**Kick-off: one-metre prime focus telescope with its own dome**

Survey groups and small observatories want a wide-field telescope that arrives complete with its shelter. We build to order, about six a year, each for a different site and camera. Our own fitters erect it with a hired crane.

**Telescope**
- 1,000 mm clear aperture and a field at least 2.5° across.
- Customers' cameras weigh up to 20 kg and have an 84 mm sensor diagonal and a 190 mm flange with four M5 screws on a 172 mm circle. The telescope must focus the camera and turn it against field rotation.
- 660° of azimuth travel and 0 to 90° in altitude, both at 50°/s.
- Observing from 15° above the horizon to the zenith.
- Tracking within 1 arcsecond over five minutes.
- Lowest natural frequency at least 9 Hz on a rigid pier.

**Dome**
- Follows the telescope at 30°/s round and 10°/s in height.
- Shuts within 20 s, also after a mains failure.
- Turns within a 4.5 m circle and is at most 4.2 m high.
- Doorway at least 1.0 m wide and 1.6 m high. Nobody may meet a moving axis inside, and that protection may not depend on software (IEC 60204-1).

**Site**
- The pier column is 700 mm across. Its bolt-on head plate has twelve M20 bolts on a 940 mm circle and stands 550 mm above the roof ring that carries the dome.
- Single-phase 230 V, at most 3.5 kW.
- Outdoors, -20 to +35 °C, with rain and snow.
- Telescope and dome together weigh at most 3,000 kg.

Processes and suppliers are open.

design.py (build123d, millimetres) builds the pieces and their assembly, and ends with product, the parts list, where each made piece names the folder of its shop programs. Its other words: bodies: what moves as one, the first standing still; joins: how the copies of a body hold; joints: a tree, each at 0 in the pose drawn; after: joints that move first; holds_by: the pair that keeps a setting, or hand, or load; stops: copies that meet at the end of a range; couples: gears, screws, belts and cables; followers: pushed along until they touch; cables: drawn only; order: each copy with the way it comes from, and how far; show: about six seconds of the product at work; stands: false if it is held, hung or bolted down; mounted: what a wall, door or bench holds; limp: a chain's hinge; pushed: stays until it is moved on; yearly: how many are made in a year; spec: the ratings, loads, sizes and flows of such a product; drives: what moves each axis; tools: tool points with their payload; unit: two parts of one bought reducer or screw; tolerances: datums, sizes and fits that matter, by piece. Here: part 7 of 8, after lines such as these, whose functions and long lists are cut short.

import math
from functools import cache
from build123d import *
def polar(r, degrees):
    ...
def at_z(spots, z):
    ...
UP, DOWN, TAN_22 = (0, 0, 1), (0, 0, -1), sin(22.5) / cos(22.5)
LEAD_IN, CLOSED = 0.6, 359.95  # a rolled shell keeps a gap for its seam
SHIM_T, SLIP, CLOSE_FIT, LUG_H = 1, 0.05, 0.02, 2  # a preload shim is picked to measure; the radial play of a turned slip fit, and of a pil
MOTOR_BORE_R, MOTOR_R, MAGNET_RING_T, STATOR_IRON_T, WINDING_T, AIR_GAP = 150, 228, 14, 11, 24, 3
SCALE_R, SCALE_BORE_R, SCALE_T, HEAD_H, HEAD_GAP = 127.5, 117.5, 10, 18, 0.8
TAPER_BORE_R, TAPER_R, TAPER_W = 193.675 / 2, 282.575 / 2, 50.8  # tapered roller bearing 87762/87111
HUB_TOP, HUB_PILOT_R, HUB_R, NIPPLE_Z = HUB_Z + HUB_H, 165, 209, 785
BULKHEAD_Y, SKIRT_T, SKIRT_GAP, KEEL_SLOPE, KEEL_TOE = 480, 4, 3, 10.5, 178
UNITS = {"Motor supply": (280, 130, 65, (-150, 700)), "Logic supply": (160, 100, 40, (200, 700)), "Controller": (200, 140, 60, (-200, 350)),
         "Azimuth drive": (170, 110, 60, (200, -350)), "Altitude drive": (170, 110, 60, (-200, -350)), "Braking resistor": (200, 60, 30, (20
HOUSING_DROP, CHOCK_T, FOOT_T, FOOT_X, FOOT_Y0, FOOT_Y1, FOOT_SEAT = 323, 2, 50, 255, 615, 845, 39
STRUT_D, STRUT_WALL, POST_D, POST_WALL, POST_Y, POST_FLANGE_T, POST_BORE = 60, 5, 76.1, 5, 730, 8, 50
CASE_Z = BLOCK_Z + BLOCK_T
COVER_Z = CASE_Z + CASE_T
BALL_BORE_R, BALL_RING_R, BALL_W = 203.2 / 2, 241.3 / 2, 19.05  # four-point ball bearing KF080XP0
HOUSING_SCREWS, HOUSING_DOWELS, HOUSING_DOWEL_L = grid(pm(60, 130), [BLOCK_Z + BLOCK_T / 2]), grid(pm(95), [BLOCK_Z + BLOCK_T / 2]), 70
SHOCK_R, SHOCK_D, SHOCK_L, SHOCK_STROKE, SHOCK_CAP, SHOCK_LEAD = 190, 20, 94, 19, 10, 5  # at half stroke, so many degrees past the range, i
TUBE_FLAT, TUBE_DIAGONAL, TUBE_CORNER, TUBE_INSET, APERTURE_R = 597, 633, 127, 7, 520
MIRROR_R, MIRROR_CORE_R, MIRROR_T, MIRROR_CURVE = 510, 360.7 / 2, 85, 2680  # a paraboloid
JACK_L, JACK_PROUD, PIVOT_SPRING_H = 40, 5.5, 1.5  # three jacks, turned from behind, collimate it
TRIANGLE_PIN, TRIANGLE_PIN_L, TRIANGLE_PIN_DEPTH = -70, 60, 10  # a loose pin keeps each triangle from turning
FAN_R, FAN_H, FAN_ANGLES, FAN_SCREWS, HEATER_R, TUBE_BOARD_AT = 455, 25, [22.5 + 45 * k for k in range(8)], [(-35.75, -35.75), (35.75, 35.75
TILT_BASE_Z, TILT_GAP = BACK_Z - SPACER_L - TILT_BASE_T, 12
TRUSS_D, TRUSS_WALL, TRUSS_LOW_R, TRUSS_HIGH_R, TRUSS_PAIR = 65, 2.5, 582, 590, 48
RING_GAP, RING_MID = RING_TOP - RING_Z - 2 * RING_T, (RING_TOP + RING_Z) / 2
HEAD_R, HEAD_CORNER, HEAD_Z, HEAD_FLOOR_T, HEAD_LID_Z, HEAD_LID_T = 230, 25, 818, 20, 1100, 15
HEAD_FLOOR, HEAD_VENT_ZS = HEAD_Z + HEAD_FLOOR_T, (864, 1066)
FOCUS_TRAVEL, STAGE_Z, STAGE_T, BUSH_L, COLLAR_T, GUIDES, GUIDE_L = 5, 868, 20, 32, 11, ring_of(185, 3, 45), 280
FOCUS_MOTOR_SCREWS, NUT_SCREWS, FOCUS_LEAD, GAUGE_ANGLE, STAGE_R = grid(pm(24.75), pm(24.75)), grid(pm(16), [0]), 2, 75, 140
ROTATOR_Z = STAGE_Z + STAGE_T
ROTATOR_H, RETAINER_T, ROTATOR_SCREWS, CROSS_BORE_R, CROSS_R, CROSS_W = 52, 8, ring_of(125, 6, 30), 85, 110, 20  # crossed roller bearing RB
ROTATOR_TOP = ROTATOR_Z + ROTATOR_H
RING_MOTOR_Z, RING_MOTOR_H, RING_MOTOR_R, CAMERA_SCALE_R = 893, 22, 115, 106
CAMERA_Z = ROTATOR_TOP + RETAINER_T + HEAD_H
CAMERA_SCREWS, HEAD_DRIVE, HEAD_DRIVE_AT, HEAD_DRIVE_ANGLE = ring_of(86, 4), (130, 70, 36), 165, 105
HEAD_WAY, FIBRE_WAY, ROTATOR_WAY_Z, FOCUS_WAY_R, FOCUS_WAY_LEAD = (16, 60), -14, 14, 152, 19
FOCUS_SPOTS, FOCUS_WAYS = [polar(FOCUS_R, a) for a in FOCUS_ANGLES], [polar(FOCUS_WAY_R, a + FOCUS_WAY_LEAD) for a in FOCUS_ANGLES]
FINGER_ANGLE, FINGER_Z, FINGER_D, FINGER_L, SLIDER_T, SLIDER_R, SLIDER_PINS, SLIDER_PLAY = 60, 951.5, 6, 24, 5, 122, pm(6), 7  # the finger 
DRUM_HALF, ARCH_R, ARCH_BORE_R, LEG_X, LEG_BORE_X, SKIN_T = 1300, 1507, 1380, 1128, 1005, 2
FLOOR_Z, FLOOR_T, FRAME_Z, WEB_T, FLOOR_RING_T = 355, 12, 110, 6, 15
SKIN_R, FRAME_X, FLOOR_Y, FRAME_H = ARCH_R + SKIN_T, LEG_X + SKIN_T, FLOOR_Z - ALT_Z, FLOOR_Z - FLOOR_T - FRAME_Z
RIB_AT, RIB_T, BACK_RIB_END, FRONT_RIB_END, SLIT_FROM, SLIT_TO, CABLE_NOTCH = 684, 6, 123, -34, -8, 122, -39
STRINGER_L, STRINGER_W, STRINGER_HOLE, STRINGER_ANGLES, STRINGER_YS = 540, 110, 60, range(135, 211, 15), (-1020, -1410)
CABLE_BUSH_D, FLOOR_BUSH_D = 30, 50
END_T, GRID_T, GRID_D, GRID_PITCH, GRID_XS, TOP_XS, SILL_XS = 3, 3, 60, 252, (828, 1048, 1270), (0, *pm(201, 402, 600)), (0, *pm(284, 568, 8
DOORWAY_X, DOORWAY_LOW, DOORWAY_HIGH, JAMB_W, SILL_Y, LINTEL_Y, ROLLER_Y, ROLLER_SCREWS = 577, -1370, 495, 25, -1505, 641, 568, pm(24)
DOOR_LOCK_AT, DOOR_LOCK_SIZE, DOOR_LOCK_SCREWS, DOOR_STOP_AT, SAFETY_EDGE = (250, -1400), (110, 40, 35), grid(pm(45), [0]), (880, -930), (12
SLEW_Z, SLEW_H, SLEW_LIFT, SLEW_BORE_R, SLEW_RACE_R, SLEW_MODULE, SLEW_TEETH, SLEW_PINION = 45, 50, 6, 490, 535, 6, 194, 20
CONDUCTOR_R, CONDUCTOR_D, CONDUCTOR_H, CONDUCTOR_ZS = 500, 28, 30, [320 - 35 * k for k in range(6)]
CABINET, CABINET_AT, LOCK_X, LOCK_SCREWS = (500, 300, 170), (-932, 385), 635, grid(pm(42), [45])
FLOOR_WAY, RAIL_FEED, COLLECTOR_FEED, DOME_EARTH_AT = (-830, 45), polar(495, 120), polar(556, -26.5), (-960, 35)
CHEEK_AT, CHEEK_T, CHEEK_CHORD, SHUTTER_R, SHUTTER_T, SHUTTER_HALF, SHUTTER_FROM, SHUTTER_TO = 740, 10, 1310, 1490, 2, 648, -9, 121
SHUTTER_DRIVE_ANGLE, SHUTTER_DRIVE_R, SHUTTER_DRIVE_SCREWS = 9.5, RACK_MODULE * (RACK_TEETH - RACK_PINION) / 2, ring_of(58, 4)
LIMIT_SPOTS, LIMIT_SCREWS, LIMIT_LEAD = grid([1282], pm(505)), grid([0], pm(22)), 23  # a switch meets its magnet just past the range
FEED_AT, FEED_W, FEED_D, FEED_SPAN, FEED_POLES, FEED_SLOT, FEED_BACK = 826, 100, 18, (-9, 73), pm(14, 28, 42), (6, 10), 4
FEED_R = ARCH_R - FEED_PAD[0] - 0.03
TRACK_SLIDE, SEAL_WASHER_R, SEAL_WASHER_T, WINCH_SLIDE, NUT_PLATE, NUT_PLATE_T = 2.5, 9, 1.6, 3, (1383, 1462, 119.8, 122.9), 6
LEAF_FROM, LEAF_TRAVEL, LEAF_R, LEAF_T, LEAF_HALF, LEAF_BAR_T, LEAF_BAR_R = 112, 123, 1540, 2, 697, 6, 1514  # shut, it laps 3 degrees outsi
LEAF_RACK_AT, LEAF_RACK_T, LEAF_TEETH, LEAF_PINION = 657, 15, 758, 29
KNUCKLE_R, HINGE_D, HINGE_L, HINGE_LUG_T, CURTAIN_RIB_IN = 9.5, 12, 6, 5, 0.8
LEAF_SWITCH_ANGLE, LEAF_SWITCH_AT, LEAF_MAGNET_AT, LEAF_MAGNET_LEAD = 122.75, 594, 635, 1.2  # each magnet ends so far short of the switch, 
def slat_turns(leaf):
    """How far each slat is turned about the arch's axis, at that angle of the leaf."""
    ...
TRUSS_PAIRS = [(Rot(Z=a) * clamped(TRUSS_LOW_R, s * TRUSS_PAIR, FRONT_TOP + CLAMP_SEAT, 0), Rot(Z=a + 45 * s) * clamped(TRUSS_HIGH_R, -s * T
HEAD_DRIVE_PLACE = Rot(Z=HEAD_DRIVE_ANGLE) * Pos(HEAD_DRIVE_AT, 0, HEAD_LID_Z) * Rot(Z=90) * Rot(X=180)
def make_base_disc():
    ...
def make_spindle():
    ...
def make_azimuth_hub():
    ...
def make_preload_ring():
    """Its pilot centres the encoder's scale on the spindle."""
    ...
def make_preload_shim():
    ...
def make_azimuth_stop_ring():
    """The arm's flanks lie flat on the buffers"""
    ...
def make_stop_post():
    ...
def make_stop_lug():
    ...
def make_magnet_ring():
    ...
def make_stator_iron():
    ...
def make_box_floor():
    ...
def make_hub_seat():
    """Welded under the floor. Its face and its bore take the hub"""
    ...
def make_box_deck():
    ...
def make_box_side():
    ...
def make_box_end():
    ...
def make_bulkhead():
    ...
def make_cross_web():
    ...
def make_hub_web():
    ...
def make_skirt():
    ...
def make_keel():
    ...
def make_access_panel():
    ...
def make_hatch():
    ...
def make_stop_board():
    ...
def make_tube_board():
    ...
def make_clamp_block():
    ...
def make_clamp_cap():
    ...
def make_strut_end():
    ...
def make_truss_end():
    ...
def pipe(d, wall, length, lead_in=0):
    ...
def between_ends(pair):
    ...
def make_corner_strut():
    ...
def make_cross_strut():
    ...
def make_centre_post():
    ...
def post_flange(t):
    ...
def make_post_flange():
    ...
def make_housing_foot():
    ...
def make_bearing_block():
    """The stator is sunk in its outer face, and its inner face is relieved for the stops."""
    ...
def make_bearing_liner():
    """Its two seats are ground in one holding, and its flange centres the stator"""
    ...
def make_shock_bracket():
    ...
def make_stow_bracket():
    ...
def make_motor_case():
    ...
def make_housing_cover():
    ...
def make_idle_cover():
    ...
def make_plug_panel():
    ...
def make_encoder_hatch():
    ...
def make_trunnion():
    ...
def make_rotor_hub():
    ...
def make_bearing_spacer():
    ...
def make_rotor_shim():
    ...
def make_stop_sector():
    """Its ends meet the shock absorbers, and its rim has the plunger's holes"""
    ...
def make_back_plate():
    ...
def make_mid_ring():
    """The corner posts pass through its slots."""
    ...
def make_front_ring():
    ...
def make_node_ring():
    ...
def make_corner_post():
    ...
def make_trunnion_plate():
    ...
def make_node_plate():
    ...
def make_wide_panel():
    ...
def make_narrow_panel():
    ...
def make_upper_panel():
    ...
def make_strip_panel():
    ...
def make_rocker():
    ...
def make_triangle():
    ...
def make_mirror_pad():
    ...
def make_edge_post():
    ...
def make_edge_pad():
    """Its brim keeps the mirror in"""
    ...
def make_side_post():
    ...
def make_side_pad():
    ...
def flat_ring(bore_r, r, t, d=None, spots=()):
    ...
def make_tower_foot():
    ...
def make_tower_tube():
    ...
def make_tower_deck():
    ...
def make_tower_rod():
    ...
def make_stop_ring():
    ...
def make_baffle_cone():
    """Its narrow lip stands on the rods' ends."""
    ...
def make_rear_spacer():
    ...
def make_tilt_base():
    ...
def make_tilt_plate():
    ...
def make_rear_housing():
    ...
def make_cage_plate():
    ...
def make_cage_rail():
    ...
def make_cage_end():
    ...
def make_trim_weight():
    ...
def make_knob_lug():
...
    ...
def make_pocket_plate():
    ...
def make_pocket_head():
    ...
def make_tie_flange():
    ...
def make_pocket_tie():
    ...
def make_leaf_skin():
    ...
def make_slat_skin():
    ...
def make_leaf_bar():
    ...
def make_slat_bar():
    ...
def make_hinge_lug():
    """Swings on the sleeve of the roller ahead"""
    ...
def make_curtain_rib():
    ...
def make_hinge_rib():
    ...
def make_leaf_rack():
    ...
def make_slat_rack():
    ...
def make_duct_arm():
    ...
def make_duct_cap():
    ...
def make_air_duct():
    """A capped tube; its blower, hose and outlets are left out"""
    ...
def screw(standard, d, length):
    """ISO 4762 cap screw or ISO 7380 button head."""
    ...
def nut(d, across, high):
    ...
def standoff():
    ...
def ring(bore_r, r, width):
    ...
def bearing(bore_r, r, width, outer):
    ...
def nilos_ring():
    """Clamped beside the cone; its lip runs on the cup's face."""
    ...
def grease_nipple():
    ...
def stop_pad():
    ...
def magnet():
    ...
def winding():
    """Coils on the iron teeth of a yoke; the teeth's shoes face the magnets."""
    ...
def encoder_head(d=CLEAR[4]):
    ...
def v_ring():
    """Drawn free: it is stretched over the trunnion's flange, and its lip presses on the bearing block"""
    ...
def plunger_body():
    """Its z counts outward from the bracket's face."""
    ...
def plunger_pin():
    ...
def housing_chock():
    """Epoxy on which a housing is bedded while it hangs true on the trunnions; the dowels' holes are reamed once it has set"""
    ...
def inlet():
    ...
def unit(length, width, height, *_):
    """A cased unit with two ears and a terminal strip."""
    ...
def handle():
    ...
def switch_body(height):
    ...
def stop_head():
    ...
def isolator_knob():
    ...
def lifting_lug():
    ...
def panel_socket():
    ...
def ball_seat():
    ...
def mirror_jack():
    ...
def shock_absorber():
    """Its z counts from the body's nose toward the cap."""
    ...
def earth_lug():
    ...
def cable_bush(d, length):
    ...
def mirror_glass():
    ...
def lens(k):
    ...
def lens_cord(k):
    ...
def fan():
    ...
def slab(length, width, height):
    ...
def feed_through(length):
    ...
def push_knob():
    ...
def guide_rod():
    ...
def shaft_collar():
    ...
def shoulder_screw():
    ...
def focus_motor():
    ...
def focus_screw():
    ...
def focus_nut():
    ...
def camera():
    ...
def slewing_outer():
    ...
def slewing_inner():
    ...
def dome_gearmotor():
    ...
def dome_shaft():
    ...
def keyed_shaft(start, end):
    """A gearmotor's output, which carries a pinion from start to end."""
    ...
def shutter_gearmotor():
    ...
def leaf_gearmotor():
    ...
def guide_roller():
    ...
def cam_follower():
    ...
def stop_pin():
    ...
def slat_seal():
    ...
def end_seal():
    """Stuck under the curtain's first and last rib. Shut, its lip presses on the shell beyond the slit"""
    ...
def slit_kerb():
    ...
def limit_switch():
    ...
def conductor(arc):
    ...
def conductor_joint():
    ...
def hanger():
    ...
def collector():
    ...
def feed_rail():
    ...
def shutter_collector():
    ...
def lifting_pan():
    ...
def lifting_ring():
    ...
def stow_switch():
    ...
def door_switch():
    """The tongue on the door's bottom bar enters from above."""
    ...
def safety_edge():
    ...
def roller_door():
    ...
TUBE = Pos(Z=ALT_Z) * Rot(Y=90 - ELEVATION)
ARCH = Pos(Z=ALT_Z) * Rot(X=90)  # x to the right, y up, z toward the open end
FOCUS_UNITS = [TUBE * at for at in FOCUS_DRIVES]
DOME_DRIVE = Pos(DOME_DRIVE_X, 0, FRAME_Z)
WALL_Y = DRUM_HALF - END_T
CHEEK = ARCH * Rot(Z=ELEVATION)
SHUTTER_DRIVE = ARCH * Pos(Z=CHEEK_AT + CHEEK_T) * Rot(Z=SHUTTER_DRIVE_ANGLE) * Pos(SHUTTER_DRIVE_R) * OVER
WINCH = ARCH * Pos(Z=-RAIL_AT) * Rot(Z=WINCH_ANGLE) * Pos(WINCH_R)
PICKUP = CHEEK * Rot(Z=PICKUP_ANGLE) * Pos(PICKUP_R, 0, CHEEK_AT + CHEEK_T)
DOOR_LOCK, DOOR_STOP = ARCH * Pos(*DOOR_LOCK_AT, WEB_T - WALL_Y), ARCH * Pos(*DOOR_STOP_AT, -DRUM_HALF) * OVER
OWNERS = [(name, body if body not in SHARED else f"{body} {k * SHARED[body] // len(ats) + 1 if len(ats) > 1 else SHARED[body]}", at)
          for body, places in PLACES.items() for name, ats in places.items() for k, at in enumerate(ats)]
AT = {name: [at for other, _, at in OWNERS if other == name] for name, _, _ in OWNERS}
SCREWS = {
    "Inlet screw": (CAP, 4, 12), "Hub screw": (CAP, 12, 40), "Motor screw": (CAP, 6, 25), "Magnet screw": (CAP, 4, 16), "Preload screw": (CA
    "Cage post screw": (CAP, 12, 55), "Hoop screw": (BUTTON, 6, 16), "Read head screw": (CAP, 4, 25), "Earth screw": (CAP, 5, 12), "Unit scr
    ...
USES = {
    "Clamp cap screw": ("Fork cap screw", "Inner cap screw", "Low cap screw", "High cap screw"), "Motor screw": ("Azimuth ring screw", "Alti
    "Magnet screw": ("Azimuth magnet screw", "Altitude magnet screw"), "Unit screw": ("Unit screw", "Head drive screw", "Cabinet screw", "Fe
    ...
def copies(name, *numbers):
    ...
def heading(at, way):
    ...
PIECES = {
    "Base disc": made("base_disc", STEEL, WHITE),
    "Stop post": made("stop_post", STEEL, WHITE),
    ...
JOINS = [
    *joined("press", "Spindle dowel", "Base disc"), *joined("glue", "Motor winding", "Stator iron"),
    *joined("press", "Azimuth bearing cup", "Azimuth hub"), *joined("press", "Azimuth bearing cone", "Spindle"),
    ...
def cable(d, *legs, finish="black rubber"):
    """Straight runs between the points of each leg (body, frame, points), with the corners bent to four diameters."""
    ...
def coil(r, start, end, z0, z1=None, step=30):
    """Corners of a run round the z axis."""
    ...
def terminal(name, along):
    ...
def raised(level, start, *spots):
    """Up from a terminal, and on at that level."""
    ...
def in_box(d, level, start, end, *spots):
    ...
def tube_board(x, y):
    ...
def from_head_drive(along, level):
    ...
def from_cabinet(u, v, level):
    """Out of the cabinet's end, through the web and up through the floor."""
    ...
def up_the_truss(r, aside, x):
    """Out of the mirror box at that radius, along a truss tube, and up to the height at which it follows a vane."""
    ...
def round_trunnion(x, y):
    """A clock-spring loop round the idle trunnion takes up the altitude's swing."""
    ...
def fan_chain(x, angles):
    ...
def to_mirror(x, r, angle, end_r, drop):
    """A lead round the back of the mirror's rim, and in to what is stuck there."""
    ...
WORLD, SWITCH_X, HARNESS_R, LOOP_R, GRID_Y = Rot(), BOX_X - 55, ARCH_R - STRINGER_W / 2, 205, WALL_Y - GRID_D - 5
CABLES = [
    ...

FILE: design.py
    in_box(4, 910, terminal("Azimuth drive", 15), (SCALE_R + 12, 0, HUB_TOP + HEAD_H), (45, -260), (45, -150)),
    cable(9, ("fork", WORLD, raised(945, terminal("Altitude drive", 0), (-200, -600), (-10, -POST_Y))), ("fork", ARCH, [(-10, -HOUSING_DROP, POST_Y), (-10, -265, CASE_Z + 12), (-10, 1 - MOTOR_R, CASE_Z + 12)])),
    cable(4, ("fork", WORLD, raised(965, terminal("Altitude drive", -20), (-220, -600), (10, -POST_Y))),
          ("fork", ARCH, [(10, -300, POST_Y), (10, -225, COVER_Z - 10), *at_z([polar(200, -40), polar(200, 0), (SCALE_R + 32, 0)], COVER_Z - 10)])),
    cable(12, ("fork", WORLD, raised(950, terminal("Terminal block", 0), (0, POST_Y))), *round_trunnion(-3, 0), ("tube", TUBE, [tube_board(0, -8)])),
    cable(10, ("tube", TUBE, [tube_board(-35, -9), (-35, MIRROR_R + 11, -100), *up_the_truss(APERTURE_R - 8, 0, -HEAD_WAY[0])]),
          ("tube", TUBE * HEAD_DRIVE_PLACE, from_head_drive(-27.6, RING_MID + HEAD_WAY[1])[2][::-1])),
    *fan_chain(25, [67.5 - 45 * k for k in range(4)]), *fan_chain(-25, [112.5 + 45 * k for k in range(4)]),
    to_mirror(38, 490, 60, HEATER_R + 30, 1), to_mirror(12, 482, -60, HEATER_R + 30, 1), to_mirror(-38, 490, 180, HEATER_R + 30, 1), to_mirror(-12, 482, 180, MIRROR_CORE_R + 40, 4),
    *[cable(7, from_head_drive(along, level), ("tube", TUBE, [*coil(160, *arc, level), (*way, level), (*way, HEAD_Z - 24)]), ("tube", at, [(-6, 27, -24)]))
      for along, level, arc, way, at in zip((14, 34, -20), (960, 1000, 975), ((116, 117), (140, 230), (75, 20)), FOCUS_WAYS, FOCUS_UNITS)],
    cable(4, from_head_drive(-12, 995), ("tube", TUBE, [(*polar(STAGE_R + 12, GAUGE_ANGLE), z) for z in (995, STAGE_Z + 16)])),
    cable(4, from_head_drive(-3, 1005), ("tube", TUBE, coil(150, 75, 30, 1005)), ("stage", TUBE, [(CAMERA_SCALE_R + 14, 0, 1005), (CAMERA_SCALE_R + 14, 0, CAMERA_Z)])),
    cable(6, from_head_drive(20, 980), ("tube", TUBE, [(*polar(160, 150), 980)]), ("stage", TUBE, [(-170, 0, 980), *at_z([(-170, 0), (-RING_MOTOR_R, 0)], ROTATOR_Z + ROTATOR_WAY_Z)])),
    # Three loose turns round the camera take up the rotator's swing
    cable(7, from_head_drive(8, 1035), ("tube", TUBE, coil(120, 150, 830, 1035, 1008)), ("rotator", TUBE, [*coil(115, 140, 410, 1006, 990), (20, 115, 990), (0, 70, 990)])),
    cable(4, ("fork", WORLD, raised(915, terminal("Controller", 15), (-15, BULKHEAD_Y - 50), (-15, POST_Y - 90), (0, POST_Y + 12))), *round_trunnion(7, 10),
          ("tube", TUBE, [*up_the_truss(APERTURE_R - 18, 14, -FIBRE_WAY), (-FIBRE_WAY, 175, RING_MID + HEAD_WAY[1]), *coil(130, 135, 830, 1024, 1010)]),
          ("rotator", TUBE, [*coil(124, 140, 410, 1008, 1002), (-15, 124, 1002), (-25, 70, 1002)]), finish="#20a0a8 plastic"),
    cable(8, ("ground", WORLD, at_z([COLLECTOR_FEED], SLEW_Z - 5) + at_z([COLLECTOR_FEED], CONDUCTOR_ZS[-1] - 20) + [(*polar(556, -27), z) for z in (CONDUCTOR_ZS[-1], CONDUCTOR_ZS[0])])),
    cable(8, from_cabinet(12, 10, 45), ("dome", WORLD, raised(FLOOR_Z + 45, (*RAIL_FEED, CONDUCTOR_ZS[-1]), (-735, 120))[::-1])),
    cable(4, from_cabinet(-3, 17, 25), ("dome", WORLD, [(DOME_EARTH_AT[0], DOME_EARTH_AT[1] + 14, FLOOR_Z + z) for z in (25, LUG_H)]), finish="#58a020 plastic"),
    cable(9, from_cabinet(12, -10, 45), ("dome", DOME_DRIVE, [(-80, 0, FLOOR_Z + 45 - FRAME_Z), (-80, 0, 358)])),
    cable(4, from_cabinet(0, -18, 30), ("dome", WORLD, [*at_z([(-735, 0), (-735, -560), (LOCK_X + 5, -560), (LOCK_X + 5, -130)], FLOOR_Z + FLOOR_RING_T + 3), *at_z([(LOCK_X + 5, -70), (LOCK_X + 5, -15)], FLOOR_Z + FLOOR_RING_T + 25)])),
    cable(9, from_cabinet(-12, 10, 60), ("dome", WORLD, at_z([(-735, 80), (-735, RIB_AT + RIB_T + STRINGER_HOLE)], FLOOR_Z + 45)),
          ("dome", ARCH, [*at_z([(STRINGER_W / 2 - LEG_X, FLOOR_Y + 45), (STRINGER_W / 2 - LEG_X, -975)], -RIB_AT - RIB_T - STRINGER_HOLE), *coil(HARNESS_R, 217.5, 127.5, -RIB_AT - RIB_T - STRINGER_HOLE, step=7.5)]),
          ("dome", WINCH, [(-275, 40, -50), (-275, 75, 132), (-195, 75, 132), (-195, 30, 132)])),
    cable(4, ("dome", ARCH, [*[(*polar(ARCH_R - 4, LEAF_SWITCH_ANGLE + a), -LEAF_SWITCH_AT) for a in (0.38, 2.5)], *[(*polar(r, LEAF_SWITCH_ANGLE + 2.5), -LEAF_RACK_AT - 8) for r in (ARCH_R - 4, 1330)]]),
          ("dome", WINCH, [(-163, 75, 60), (-163, 75, 132), (-163, 30, 132)])),
    # The door's leads follow the wall's ribs
    cable(5, from_cabinet(0, 0, 70), ("dome", WORLD, [(-720, 75, FLOOR_Z + 70), *at_z([(-720, 180), (-720, GRID_Y), (DOOR_LOCK_AT[0] + 20, GRID_Y)], FLOOR_Z + FLOOR_RING_T + 3)]),
          ("dome", DOOR_LOCK, [(20, -85, WALL_Y - WEB_T - GRID_Y), (20, -70, 18), (20, -DOOR_LOCK_SIZE[1] / 2, 18)])),
    cable(4, ("dome", DOOR_LOCK, [(35, -DOOR_LOCK_SIZE[1] / 2, 18), (35, -70, 18), (60, -95, WALL_Y - WEB_T - GRID_Y)]),
          ("dome", ARCH, at_z([(GRID_XS[0], SILL_Y + 10), (GRID_XS[0], DOOR_STOP_AT[1] - 70)], -GRID_Y)), ("dome", DOOR_STOP, [(0, 45, -45), (0, 11, -45)])),
    cable(4, from_cabinet(0, 8, 62), ("dome", WORLD, [(-712, 20, FLOOR_Z + 62), *at_z([(-712, -100), (-712, -545), (LEG_X - 4, -545)], FLOOR_Z + FLOOR_RING_T + 8)]),
          ("dome", ARCH, [(LEG_X - 4, -995, 545), *coil(ARCH_R - 5, -38, SLIT_FROM - SAFETY_EDGE[1], 545, step=6)])),
    # The shutter's supply is fixed as far as the Feed rail, and again from its collector
    cable(10, from_cabinet(-12, -10, 50), ("dome", WORLD, at_z([(-725, -110), (-725, -RIB_AT + 100), (LEG_X - 10, -RIB_AT + 100)], FLOOR_Z + FLOOR_RING_T + 6)),
          ("dome", ARCH, [(LEG_X - 10, -995, RIB_AT - 100), *[(*polar(ARCH_R - 10, CABLE_NOTCH), z) for z in (RIB_AT - 50, FEED_AT)], *coil(ARCH_R - 7, -34, -13, FEED_AT, step=6), (*polar(FEED_R - FEED_D / 2, FEED_SPAN[0]), FEED_AT)])),
    cable(8, ("shutter", PICKUP, at_z([(-15, 0), (-75, 0)], FEED_AT - CHEEK_AT - CHEEK_T)), ("shutter", ARCH, [(*polar(SHUTTER_DRIVE_R, SHUTTER_DRIVE_ANGLE + a), FEED_AT) for a in (5, 1.8)])),
    *[cable(4, ("shutter", SHUTTER_DRIVE, [(-72, v, -95), (-100, v, -95), (-100, v, -6)]), ("shutter", CHEEK, at_z([(CHEEK_CHORD + 8, -580), (CHEEK_CHORD + 8, y - 90)][:2 * (y > 0)] + [(x, y - 34)], CHEEK_AT + CHEEK_T + 6)))
      for v, (x, y) in zip((16, -16), LIMIT_SPOTS)],
]

OPTICAL_AXIS = heading(TUBE, UP)
CLOSING = [*(k / 2 for k in range(20)), *range(10, 72), LEAF_TRAVEL]  # the slats fold while they leave the spiral and the straight


def hinge(name, on, moves, frame, axis, limits=None):
    return {"name": name, "type": "hinge", "on": on, "moves": moves, "at": list(frame.position), "axis": axis, **({"range": limits} if limits else {})}


def drive(joint, fixed, moving, rated, peak, speed, brake):
    return {"joint": joint, "by": [fixed, moving], "rated": rated, "peak": peak, "speed": speed, "brake": brake}


def curtain_at(leaf):
    """The leaf at that angle, and each slat's hinge as the groove then sets it."""
    turns = [leaf] + [now - drawn for now, drawn in zip(slat_turns(leaf), slat_turns(0))]
    return {"leaf": leaf} | {f"slat {k}": round(b - a, 3) for k, (a, b) in enumerate(zip(turns, turns[1:]), 1)}


def bodies():
    """The copies that move as one."""
    members, counts = {}, dict.fromkeys(AT, 0)
    for name, body, _ in OWNERS:
        counts[name] += 1
        members.setdefault(body, []).extend(copies(name, counts[name]))
    return members


def placed(name, piece):
    return [at * piece for use in USES.get(name, [name]) for at in AT[use]]


if __name__ == "__main__":
    assembly = Compound(children=[
        *placed("Base disc", make_base_disc()),  # Base disc
        *placed("Stop post", make_stop_post()),  # Stop post
        *placed("Mains inlet", inlet()),  # Mains inlet
        *placed("Inlet screw", screw(*SCREWS["Inlet screw"])),  # Inlet screw
        *placed("Spindle", make_spindle()),  # Spindle
        *placed("Spindle dowel", pipe(10, 0, 32, 1)),  # Spindle dowel
        *placed("Hub screw", screw(*SCREWS["Hub screw"])),  # Hub screw
        *placed("Azimuth magnet ring", make_magnet_ring()),  # Azimuth magnet ring
        *placed("Motor screw", screw(*SCREWS["Motor screw"])),  # Motor screw
        *placed("Azimuth magnet", magnet()),  # Azimuth magnet
        *placed("Magnet screw", screw(*SCREWS["Magnet screw"])),  # Magnet screw
        *placed("Azimuth bearing cone", bearing(TAPER_BORE_R, TAPER_R, TAPER_W, False)),  # Azimuth bearing cone
        *placed("Nilos ring", nilos_ring()),  # Nilos ring
        *placed("Preload shim", make_preload_shim()),  # Preload shim
        *placed("Preload ring", make_preload_ring()),  # Preload ring
        *placed("Preload screw", screw(*SCREWS["Preload screw"])),  # Preload screw
        *placed("Azimuth encoder ring", ring(SCALE_BORE_R, SCALE_R, SCALE_T)),  # Azimuth encoder ring
        *placed("Slewing ring outer", slewing_outer()),  # Slewing ring outer
        *placed("Cage post", make_cage_post()),  # Cage post
        *placed("Collector post", make_collector_post()),  # Collector post
        *placed("Cage post screw", screw(*SCREWS["Cage post screw"])),  # Cage post screw
        *placed("Cage hoop", make_cage_hoop()),  # Cage hoop
        *placed("Hoop screw", screw(*SCREWS["Hoop screw"])),  # Hoop screw
        *placed("Collector", collector()),  # Collector
        *placed("Azimuth bearing cup", bearing(TAPER_BORE_R, TAPER_R, TAPER_W, True)),  # Azimuth bearing cup
        *placed("Azimuth hub", make_azimuth_hub()),  # Azimuth hub
        *placed("Grease nipple", grease_nipple()),  # Grease nipple
        *placed("Stator iron", make_stator_iron()),  # Stator iron
        *placed("Motor winding", winding()),  # Motor winding
        *placed("Read head", encoder_head()),  # Read head
        *placed("Read head screw", screw(*SCREWS["Read head screw"])),  # Read head screw
        *placed("Box floor", make_box_floor()),  # Box floor
        *placed("Hub seat", make_hub_seat()),  # Hub seat
        *placed("Skirt", make_skirt()),  # Skirt
        *placed("Keel", make_keel()),  # Keel
        *placed("Stop lug", make_stop_lug()),  # Stop lug
        *placed("Azimuth buffer", stop_pad()),  # Azimuth buffer
        *placed("Bulkhead", make_bulkhead()),  # Bulkhead
        *placed("Cross web", make_cross_web()),  # Cross web
        *placed("Hub web", make_hub_web()),  # Hub web
        *placed("Box side", make_box_side()),  # Box side
        *placed("Box end", make_box_end()),  # Box end
        *placed("Box deck", make_box_deck()),  # Box deck
        *placed("Motor supply", unit(*UNITS["Motor supply"])),  # Motor supply
        *placed("Logic supply", unit(*UNITS["Logic supply"])),  # Logic supply
        *placed("Controller", unit(*UNITS["Controller"])),  # Controller
        *placed("Contactor", unit(*UNITS["Contactor"])),  # Contactor
        *placed("Servo drive", unit(*UNITS["Azimuth drive"])),  # Servo drive
        *placed("Braking resistor", unit(*UNITS["Braking resistor"])),  # Braking resistor
        *placed("Terminal block", unit(*UNITS["Terminal block"])),  # Terminal block
        *placed("Earth lug", earth_lug()),  # Earth lug
        *placed("Earth screw", screw(*SCREWS["Earth screw"])),  # Earth screw
        *placed("Unit screw", screw(*SCREWS["Unit screw"])),  # Unit screw
        *placed("Board standoff", standoff()),  # Board standoff
        *placed("Stop board", make_stop_board()),  # Stop board
        *placed("Board screw", screw(*SCREWS["Board screw"])),  # Board screw
        *placed("Spare screw", screw(*SCREWS["Spare screw"])),  # Spare screw
        *placed("Stop button body", switch_body(80)),  # Stop button body
        *placed("Stop button head", stop_head()),  # Stop button head
        *placed("Isolator body", switch_body(120)),  # Isolator body
        *placed("Isolator knob", isolator_knob()),  # Isolator knob
        *placed("Switch screw", screw(*SCREWS["Switch screw"])),  # Switch screw
        *placed("Access panel", make_access_panel()),  # Access panel
        *placed("Hatch", make_hatch()),  # Hatch
        *placed("Handle", handle()),  # Handle
        *placed("Handle screw", screw(*SCREWS["Handle screw"])),  # Handle screw
        *placed("Cover screw", screw(*SCREWS["Cover screw"])),  # Cover screw
        *placed("Deck block", make_clamp_block()),  # Deck block
        *placed("Deck block screw", screw(*SCREWS["Deck block screw"])),  # Deck block screw
        *placed("Centre post", make_centre_post()),  # Centre post
        *placed("Post flange", make_post_flange()),  # Post flange
        *placed("Post screw", screw(*SCREWS["Post screw"])),  # Post screw
        *placed("Post chock", post_flange(CHOCK_T)),  # Post chock
        *placed("Housing foot", make_housing_foot()),  # Housing foot
        *placed("Foot block", make_clamp_block()),  # Foot block
        *placed("Foot block screw", screw(*SCREWS["Foot block screw"])),  # Foot block screw
        *placed("Cross block", make_clamp_block()),  # Cross block
        *placed("Corner strut", make_corner_strut()),  # Corner strut
        *placed("Cross strut", make_cross_strut()),  # Cross strut
        *placed("Strut end", make_strut_end()),  # Strut end
        *placed("Fork cap", make_clamp_cap()),  # Fork cap
        *placed("Clamp cap screw", screw(*SCREWS["Clamp cap screw"])),  # Clamp cap screw
        *placed("Inner cap", make_clamp_cap()),  # Inner cap
        *placed("Bearing block", make_bearing_block()),  # Bearing block
        *placed("Bearing liner", make_bearing_liner()),  # Bearing liner
        *placed("Shock bracket", make_shock_bracket()),  # Shock bracket
        *placed("Shock screw", screw(*SCREWS["Shock screw"])),  # Shock screw
        *placed("Shock absorber", shock_absorber()),  # Shock absorber
        *placed("Shock nut", nut(SHOCK_D, 30, 10)),  # Shock nut
        *placed("Stow bracket", make_stow_bracket()),  # Stow bracket
        *placed("Sector screw", screw(*SCREWS["Sector screw"])),  # Sector screw
        *placed("Housing screw", screw(*SCREWS["Housing screw"])),  # Housing screw
        *placed("Housing chock", housing_chock()),  # Housing chock
        *placed("Housing dowel", pipe(10, 0, HOUSING_DOWEL_L, 1)),  # Housing dowel
        *placed("Altitude bearing outer", bearing(BALL_BORE_R, BALL_RING_R, BALL_W, True)),  # Altitude bearing outer
        *placed("Motor case", make_motor_case()),  # Motor case
        *placed("Housing cover", make_housing_cover()),  # Housing cover
        *placed("Idle cover", make_idle_cover()),  # Idle cover
        *placed("Altitude read head", encoder_head(4)),  # Altitude read head
        *placed("Altitude head screw", screw(*SCREWS["Altitude head screw"])),  # Altitude head screw
        *placed("Stow plunger", plunger_body()),  # Stow plunger
        *placed("Case screw", screw(*SCREWS["Case screw"])),  # Case screw
        *placed("Plug panel", make_plug_panel()),  # Plug panel
        *placed("Panel socket", panel_socket()),  # Panel socket
        *placed("Socket nut", nut(20, 24, 4)),  # Socket nut
        *placed("Encoder hatch", make_encoder_hatch()),  # Encoder hatch
        *placed("Plug panel screw", screw(*SCREWS["Plug panel screw"])),  # Plug panel screw
        *placed("Lifting lug", lifting_lug()),  # Lifting lug
        *placed("Azimuth stop ring", make_azimuth_stop_ring()),  # Azimuth stop ring
        *placed("Stow pin", plunger_pin()),  # Stow pin
        *placed("Node ring", make_node_ring()),  # Node ring
        *placed("Front ring", make_front_ring()),  # Front ring
        *placed("Corner post", make_corner_post()),  # Corner post
        *placed("Corner screw", screw(*SCREWS["Corner screw"])),  # Corner screw
        *placed("Trunnion plate", make_trunnion_plate()),  # Trunnion plate
        *placed("Node plate", make_node_plate()),  # Node plate
        *placed("Front frame screw", screw(*SCREWS["Front frame screw"])),  # Front frame screw
        *placed("Mid ring", make_mid_ring()),  # Mid ring
        *placed("Mid frame screw", screw(*SCREWS["Mid frame screw"])),  # Mid frame screw
        *placed("Trunnion", make_trunnion()),  # Trunnion
        *placed("Trunnion screw", screw(*SCREWS["Trunnion screw"])),  # Trunnion screw
        *placed("Stop sector", make_stop_sector()),  # Stop sector
        *placed("V-ring", v_ring()),  # V-ring
        *placed("Altitude bearing inner", bearing(BALL_BORE_R, BALL_RING_R, BALL_W, False)),  # Altitude bearing inner
        *placed("Bearing spacer", make_bearing_spacer()),  # Bearing spacer
        *placed("Rotor shim", make_rotor_shim()),  # Rotor shim
        *placed("Rotor hub", make_rotor_hub()),  # Rotor hub
        *placed("Rotor screw", screw(*SCREWS["Rotor screw"])),  # Rotor screw
        *placed("Altitude magnet ring", make_magnet_ring()),  # Altitude magnet ring
        *placed("Altitude magnet", magnet()),  # Altitude magnet
        *placed("Altitude encoder ring", ring(SCALE_BORE_R, SCALE_R, SCALE_T)),  # Altitude encoder ring
        *placed("Back plate", make_back_plate()),  # Back plate
        *placed("Fan", fan()),  # Fan
        *placed("Fan screw", screw(*SCREWS["Fan screw"])),  # Fan screw
        *placed("Tube board", make_tube_board()),  # Tube board
        *placed("Mirror jack", mirror_jack()),  # Mirror jack
        *placed("Pivot seat", ball_seat()),  # Pivot seat
        *placed("Rocker", make_rocker()),  # Rocker
        *placed("Pivot spring", ring(5.25, 10.5, PIVOT_SPRING_H)),  # Pivot spring
        *placed("Rocker screw", screw(*SCREWS["Rocker screw"])),  # Rocker screw
        *placed("Triangle", make_triangle()),  # Triangle
        *placed("Triangle screw", screw(*SCREWS["Triangle screw"])),  # Triangle screw
        *placed("Mirror pad", make_mirror_pad()),  # Mirror pad
        *placed("Triangle pin", pipe(6, 0, TRIANGLE_PIN_L, LEAD_IN)),  # Triangle pin
        *placed("Mirror", mirror_glass()),  # Mirror
        *placed("Mirror heater", slab(60, 160, 1.5)),  # Mirror heater
        *placed("Mirror sensor", slab(20, 12, 5)),  # Mirror sensor
        *placed("Edge post", make_edge_post()),  # Edge post
        *placed("Edge post screw", screw(*SCREWS["Edge post screw"])),  # Edge post screw
        *placed("Edge pad", make_edge_pad()),  # Edge pad
        *placed("Edge pad screw", screw(*SCREWS["Edge pad screw"])),  # Edge pad screw
        *placed("Side post", make_side_post()),  # Side post
        *placed("Side pad", make_side_pad()),  # Side pad
        *placed("Tower foot", make_tower_foot()),  # Tower foot
        *placed("Tower tube", make_tower_tube()),  # Tower tube
        *placed("Tower deck", make_tower_deck()),  # Tower deck
        *placed("Tower rod", make_tower_rod()),  # Tower rod
        *placed("Stop ring", make_stop_ring()),  # Stop ring
        *placed("Baffle cone", make_baffle_cone()),  # Baffle cone
        *placed("Tower screw", screw(*SCREWS["Tower screw"])),  # Tower screw
        *placed("Wide panel", make_wide_panel()),  # Wide panel
        *placed("Narrow panel", make_narrow_panel()),  # Narrow panel
        *placed("Upper panel", make_upper_panel()),  # Upper panel
        *placed("Strip panel", make_strip_panel()),  # Strip panel
        *placed("Panel screw", screw(*SCREWS["Panel screw"])),  # Panel screw
        *placed("Knob lug", make_knob_lug()),  # Knob lug
        *placed("Lug screw", screw(*SCREWS["Lug screw"])),  # Lug screw
        *placed("Push knob", push_knob()),  # Push knob
        *placed("Rear spacer", make_rear_spacer()),  # Rear spacer
        *placed("Tilt base", make_tilt_base()),  # Tilt base

        *placed("Spacer screw", screw(*SCREWS["Spacer screw"])),  # Spacer screw
        *placed("Tilt seat", ring(5.5, 13, TILT_GAP)),  # Tilt seat
        *placed("Tilt plate", make_tilt_plate()),  # Tilt plate
        *placed("Tilt screw", screw(*SCREWS["Tilt screw"])),  # Tilt screw
        *placed("Rear housing", make_rear_housing()),  # Rear housing
        *placed("Cage plate", make_cage_plate()),  # Cage plate
        *placed("Cage rail", make_cage_rail()),  # Cage rail
        *placed("Cage end", make_cage_end()),  # Cage end
        *placed("Cage screw", screw(*SCREWS["Cage screw"])),  # Cage screw
        *placed("Feed-through", feed_through(38)),  # Feed-through
        *placed("Cable gland", feed_through(20)),  # Cable gland
        *placed("Trim weight", make_trim_weight()),  # Trim weight
        *placed("Trim screw", screw(*SCREWS["Trim screw"])),  # Trim screw
        *placed("Cable blade", make_cable_blade()),  # Cable blade
        *placed("Blade screw", screw(*SCREWS["Blade screw"])),  # Blade screw
        *placed("Low truss block", make_clamp_block()),  # Low truss block
        *placed("Low block screw", screw(*SCREWS["Low block screw"])),  # Low block screw
        *placed("Truss tube", pipe(TRUSS_D, TRUSS_WALL, between_ends(TRUSS_PAIRS[0]))),  # Truss tube
        *placed("Truss end", make_truss_end()),  # Truss end
        *placed("Low truss cap", make_clamp_cap()),  # Low truss cap
        *placed("High truss block", make_clamp_block()),  # High truss block
        *placed("High truss cap", make_clamp_cap()),  # High truss cap
        *placed("Ring flange", make_ring_flange()),  # Ring flange
        *placed("High block screw", screw(*SCREWS["High block screw"])),  # High block screw
        *placed("Ring post", make_ring_post()),  # Ring post
        *placed("Ring wall", make_ring_wall()),  # Ring wall
        *placed("Lower post screw", screw(*SCREWS["Lower post screw"])),  # Lower post screw
        *placed("Wall screw", screw(*SCREWS["Wall screw"])),  # Wall screw
        *placed("Upper post screw", screw(*SCREWS["Upper post screw"])),  # Upper post screw
        *placed("Vane", make_vane()),  # Vane
        *placed("Vane washer", make_vane_washer()),  # Vane washer
        *placed("Vane bolt", screw(*SCREWS["Vane bolt"])),  # Vane bolt
        *placed("Vane middle bolt", screw(*SCREWS["Vane middle bolt"])),  # Vane middle bolt
        *placed("Vane screw", screw(*SCREWS["Vane screw"])),  # Vane screw
        *placed("Head floor", make_head_floor()),  # Head floor
        *placed("Head wall", make_head_wall()),  # Head wall
        *placed("Head floor screw", screw(*SCREWS["Head floor screw"])),  # Head floor screw
        *placed("Head lid", make_head_lid()),  # Head lid
        *placed("Head lid screw", screw(*SCREWS["Head lid screw"])),  # Head lid screw
        *placed("Head drive", unit(*HEAD_DRIVE)),  # Head drive
        *placed("Shroud", make_shroud()),  # Shroud
        *placed("Shroud plate", make_shroud_plate()),  # Shroud plate
        *placed("Shroud post", make_shroud_post()),  # Shroud post
        *placed("Shroud screw", screw(*SCREWS["Shroud screw"])),  # Shroud screw
        *placed("Front barrel", make_front_barrel()),  # Front barrel
        *placed("Rear barrel", make_rear_barrel()),  # Rear barrel
        *placed("Barrel screw", screw(*SCREWS["Barrel screw"])),  # Barrel screw
        *placed("First lens", lens(0)),  # First lens
        *placed("Second lens", lens(1)),  # Second lens
        *placed("Third lens", lens(2)),  # Third lens
        *placed("Fourth lens", lens(3)),  # Fourth lens
        *placed("First cord", lens_cord(0)),  # First cord
        *placed("First lens ring", make_first_lens_ring()),  # First lens ring
        *placed("Second cord", lens_cord(1)),  # Second cord
        *placed("Second lens ring", make_second_lens_ring()),  # Second lens ring
        *placed("Third cord", lens_cord(2)),  # Third cord
        *placed("Third lens ring", make_third_lens_ring()),  # Third lens ring
        *placed("Fourth cord", lens_cord(3)),  # Fourth cord
        *placed("Fourth lens ring", make_fourth_lens_ring()),  # Fourth lens ring
        *placed("Lens ring screw", screw(*SCREWS["Lens ring screw"])),  # Lens ring screw
        *placed("Guide rod", guide_rod()),  # Guide rod
        *placed("Lower rod screw", screw(*SCREWS["Lower rod screw"])),  # Lower rod screw
        *placed("Lower collar", shaft_collar()),  # Lower collar
        *placed("Collar screw", screw(*SCREWS["Collar screw"])),  # Collar screw
        *placed("Upper collar", shaft_collar()),  # Upper collar
        *placed("Focus motor", focus_motor()),  # Focus motor
        *placed("Focus motor screw", screw(*SCREWS["Focus motor screw"])),  # Focus motor screw
        *placed("Focus read head", slab(14, 30, STAGE_Z + 16 - HEAD_FLOOR)),  # Focus read head
        *placed("Focus screw", focus_screw()),  # Focus screw
        *placed("Focus nut", focus_nut()),  # Focus nut
        *placed("Focus stage", make_focus_stage()),  # Focus stage
        *placed("Nut screw", screw(*SCREWS["Nut screw"])),  # Nut screw
        *placed("Ball bushing", ring(6.02, 10.98, BUSH_L)),  # Ball bushing
        *placed("Focus scale", slab(1, 8, STAGE_T)),  # Focus scale
        *placed("Rotator housing", make_rotator_housing()),  # Rotator housing
        *placed("Rotator stator", ring(98, RING_MOTOR_R, RING_MOTOR_H)),  # Rotator stator
        *placed("Rotator bearing outer", bearing(CROSS_BORE_R, CROSS_R, CROSS_W, True)),  # Rotator bearing outer
        *placed("Bearing retainer", make_bearing_retainer()),  # Bearing retainer
        *placed("Rotator screw", screw(*SCREWS["Rotator screw"])),  # Rotator screw
        *placed("Rotator read head", encoder_head()),  # Rotator read head
        *placed("Slider screw", shoulder_screw()),  # Slider screw
        *placed("Camera sleeve", make_camera_sleeve()),  # Camera sleeve
        *placed("Rotator bearing inner", bearing(CROSS_BORE_R, CROSS_R, CROSS_W, False)),  # Rotator bearing inner
        *placed("Rotator rotor", ring(CROSS_BORE_R, 97, ROTATOR_TOP - CROSS_W - RING_MOTOR_Z)),  # Rotator rotor
        *placed("Rotator encoder ring", ring(100, CAMERA_SCALE_R, SCALE_T)),  # Rotator encoder ring
        *placed("Camera", camera()),  # Camera
        *placed("Camera screw", screw(*SCREWS["Camera screw"])),  # Camera screw
        *placed("Stop finger", pipe(FINGER_D, 0, FINGER_L, LEAD_IN)),  # Stop finger
        *placed("Stop slider", make_stop_slider()),  # Stop slider
        *placed("Slewing ring inner", slewing_inner()),  # Slewing ring inner
        *placed("Drum foot", make_drum_foot()),  # Drum foot
        *placed("Slewing screw", screw(*SCREWS["Slewing screw"])),  # Slewing screw
        *placed("Ring drum", make_ring_drum()),  # Ring drum
        *placed("Drum flange", make_drum_flange()),  # Drum flange
        *placed("Drum screw", screw(*SCREWS["Drum screw"])),  # Drum screw
        *placed("Floor half", make_floor_half()),  # Floor half
        *placed("Floor ring", make_floor_ring()),  # Floor ring
        *placed("Floor beam", make_floor_beam()),  # Floor beam
        *placed("Left web", make_left_web()),  # Left web
        *placed("Right web", make_right_web()),  # Right web
        *placed("Middle web", make_middle_web()),  # Middle web
        *placed("Drive web", make_drive_web()),  # Drive web
        *placed("Cabinet bearer", make_cabinet_bearer()),  # Cabinet bearer
        *placed("Drive plate", make_drive_plate()),  # Drive plate
        *placed("Lock plate", make_lock_plate()),  # Lock plate
        *placed("Back rib", make_back_rib()),  # Back rib
        *placed("Front rib", make_front_rib()),  # Front rib
        *placed("Back stringer", make_stringer()),  # Back stringer
        *placed("Cable bush", cable_bush(CABLE_BUSH_D, 8)),  # Cable bush
        *placed("Floor bush", cable_bush(FLOOR_BUSH_D, 15)),  # Floor bush
        *placed("Front stringer", make_stringer()),  # Front stringer
        *placed("Back end rib", make_back_end_rib()),  # Back end rib
        *placed("Front end rib", make_front_end_rib()),  # Front end rib
        *placed("End hoop", make_end_hoop()),  # End hoop
        *placed("Pocket skin", make_pocket_skin()),  # Pocket skin
        *placed("Leg skin", make_leg_skin()),  # Leg skin
        *placed("Back belly", make_back_belly()),  # Back belly
        *placed("Front belly", make_front_belly()),  # Front belly
        *placed("Arch skin", make_arch_skin()),  # Arch skin
        *placed("Roof skin", make_roof_skin()),  # Roof skin
        *placed("Lower wall", make_lower_wall()),  # Lower wall
        *placed("Upper wall", make_upper_wall()),  # Upper wall
        *placed("Sill upright", make_sill_upright()),  # Sill upright
        *placed("Sill shelf", make_sill_shelf()),  # Sill shelf
        *placed("Door jamb", make_door_jamb()),  # Door jamb
        *placed("Door sill", make_door_sill()),  # Door sill
        *placed("Inner upright", make_inner_upright()),  # Inner upright
        *placed("Middle upright", make_middle_upright()),  # Middle upright
        *placed("Outer upright", make_outer_upright()),  # Outer upright
        *placed("Top upright", make_top_upright()),  # Top upright
        *placed("Long shelf", make_long_shelf()),  # Long shelf
        *placed("Middle shelf", make_middle_shelf()),  # Middle shelf
        *placed("Short shelf", make_short_shelf()),  # Short shelf
        *placed("Stub shelf", make_stub_shelf()),  # Stub shelf
        *placed("Top shelf", make_top_shelf()),  # Top shelf
        *placed("Roller door", roller_door()),  # Roller door
        *placed("Door screw", screw(*SCREWS["Door screw"])),  # Door screw
        *placed("Lifting pan", lifting_pan()),  # Lifting pan
        *placed("Lifting ring", lifting_ring()),  # Lifting ring
        *placed("Pan screw", screw(*SCREWS["Pan screw"])),  # Pan screw
        *placed("Hanger", hanger()),  # Hanger
        *placed("Hanger screw", screw(*SCREWS["Hanger screw"])),  # Hanger screw
        *placed("Earth rail", conductor(179.8)),  # Earth rail
        *placed("Live rail", conductor(179.8)),  # Live rail
        *placed("Rail joint", conductor_joint()),  # Rail joint
        *placed("Dome cabinet", unit(*CABINET)),  # Dome cabinet
        *placed("Floor hatch", make_floor_hatch()),  # Floor hatch
        *placed("Floor hatch screw", screw(*SCREWS["Floor hatch screw"])),  # Floor hatch screw
        *placed("Dome earth lug", earth_lug()),  # Dome earth lug
        *placed("Stow switch", stow_switch()),  # Stow switch
        *placed("Stow switch screw", screw(*SCREWS["Stow switch screw"])),  # Stow switch screw
        *placed("Dome gearmotor", dome_gearmotor()),  # Dome gearmotor
        *placed("Dome drive screw", screw(*SCREWS["Dome drive screw"])),  # Dome drive screw
        *placed("Dome drive washer", flat_ring(5.25, 10, 2)),  # Dome drive washer
        *placed("Dome drive nut", nut(10, 16, 8.4)),  # Dome drive nut
        *placed("Track", make_track()),  # Track
        *placed("End track", make_end_track()),  # End track
        *placed("Sealing washer", flat_ring(3.2, SEAL_WASHER_R, SEAL_WASHER_T)),  # Sealing washer
        *placed("Track screw", screw(*SCREWS["Track screw"])),  # Track screw
        *placed("Lifting eye", make_lifting_eye()),  # Lifting eye
        *placed("Eye screw", screw(*SCREWS["Eye screw"])),  # Eye screw
        *placed("Pocket plate", make_pocket_plate()),  # Pocket plate
        *placed("Pocket head", make_pocket_head()),  # Pocket head
        *placed("Pocket tie", make_pocket_tie()),  # Pocket tie
        *placed("Tie flange", make_tie_flange()),  # Tie flange
        *placed("Stop pin", stop_pin()),  # Stop pin
        *placed("Slit kerb", slit_kerb()),  # Slit kerb
        *placed("Shutter rail", make_shutter_rail()),  # Shutter rail
        *placed("Rail splice", make_rail_splice()),  # Rail splice
        *placed("Rail shoe", make_rail_shoe()),  # Rail shoe
        *placed("Rail fixing screw", screw(*SCREWS["Rail fixing screw"])),  # Rail fixing screw
        *placed("Rail stay", make_rail_stay()),  # Rail stay
        *placed("Limit magnet", slab(15, 20, 5)),  # Limit magnet
        *placed("Shoe bolt", screw(*SCREWS["Shoe bolt"])),  # Shoe bolt
        *placed("Shoe nut", nut(8, 13, 6.8)),  # Shoe nut
        *placed("Shutter rack", make_shutter_rack()),  # Shutter rack
        *placed("Rack screw", screw(*SCREWS["Rack screw"])),  # Rack screw
        *placed("Rail screw", screw(*SCREWS["Rail screw"])),  # Rail screw
        *placed("Duct arm", make_duct_arm()),  # Duct arm
        *placed("Duct cap", make_duct_cap()),  # Duct cap
        *placed("Air duct", make_air_duct()),  # Air duct
        *placed("Leaf gearmotor", leaf_gearmotor()),  # Leaf gearmotor
        *placed("Nut plate", make_nut_plate()),  # Nut plate
        *placed("Leaf drive screw", screw(*SCREWS["Leaf drive screw"])),  # Leaf drive screw
        *placed("Leaf switch", slab(20, 28, 8)),  # Leaf switch
        *placed("Feed pad", make_feed_pad()),  # Feed pad
        *placed("Feed rail", feed_rail()),  # Feed rail
        *placed("Safety edge", safety_edge()),  # Safety edge
        *placed("Door switch", door_switch()),  # Door switch
        *placed("Door switch screw", screw(*SCREWS["Door switch screw"])),  # Door switch screw
        *placed("Door stop body", switch_body(80)),  # Door stop body
        *placed("Door stop head", stop_head()),  # Door stop head
        *placed("Door stop screw", screw(*SCREWS["Door stop screw"])),  # Door stop screw
        *placed("Door stop nut", nut(5, 8, 4.7)),  # Door stop nut
        *placed("Dome shaft", dome_shaft()),  # Dome shaft
        *placed("Dome pinion", make_dome_pinion()),  # Dome pinion
        *placed("Pinion washer", make_pinion_washer()),  # Pinion washer
        *placed("Pinion screw", screw(*SCREWS["Pinion screw"])),  # Pinion screw
        *placed("Shutter cheek", make_shutter_cheek()),  # Shutter cheek
        *placed("Inner cheek", make_inner_cheek()),  # Inner cheek
        *placed("Shutter bar", make_shutter_bar()),  # Shutter bar
        *placed("Shutter skin", make_shutter_skin()),  # Shutter skin
        *placed("Guide roller", guide_roller()),  # Guide roller
        *placed("Carriage screw", screw(*SCREWS["Carriage screw"])),  # Carriage screw
        *placed("Window plate", make_window_plate()),  # Window plate
        *placed("Window screw", screw(*SCREWS["Window screw"])),  # Window screw
        *placed("Shutter gearmotor", shutter_gearmotor()),  # Shutter gearmotor
        *placed("Shutter drive screw", screw(*SCREWS["Shutter drive screw"])),  # Shutter drive screw
        *placed("Limit switch", limit_switch()),  # Limit switch
        *placed("Limit screw", screw(*SCREWS["Limit screw"])),  # Limit screw
        *placed("Shutter collector", shutter_collector()),  # Shutter collector
        *placed("Shutter shaft", keyed_shaft(12, 28)),  # Shutter shaft
        *placed("Shutter pinion", make_shutter_pinion()),  # Shutter pinion
        *placed("Leaf skin", make_leaf_skin()),  # Leaf skin
        *placed("Leaf bar", make_leaf_bar()),  # Leaf bar
        *placed("Curtain rib", make_curtain_rib()),  # Curtain rib
        *placed("Leaf roller", cam_follower()),  # Leaf roller
        *placed("Roller sleeve", pipe(HINGE_D - 0.06, 1.9, HINGE_L, 0.3)),  # Roller sleeve
        *placed("Roller nut", nut(8, 13, 6.8)),  # Roller nut
        *placed("Leaf rack", make_leaf_rack()),  # Leaf rack
        *placed("Leaf rack screw", screw(*SCREWS["Leaf rack screw"])),  # Leaf rack screw
        *placed("Slat skin", make_slat_skin()),  # Slat skin
        *placed("Slat bar", make_slat_bar()),  # Slat bar
        *placed("Hinge lug", make_hinge_lug()),  # Hinge lug
        *placed("Hinge rib", make_hinge_rib()),  # Hinge rib
        *placed("Slat rack", make_slat_rack()),  # Slat rack
        *placed("Slat seal", slat_seal()),  # Slat seal
        *placed("End seal", end_seal()),  # End seal
        *placed("Leaf shaft", keyed_shaft(26, 46)),  # Leaf shaft
        *placed("Leaf pinion", make_leaf_pinion()),  # Leaf pinion
    ])

product = {
    "name": "Prime focus telescope in its drum dome",
    "yearly": 6,
    "pieces": PIECES,
    "bodies": bodies(),
    "joins": JOINS,
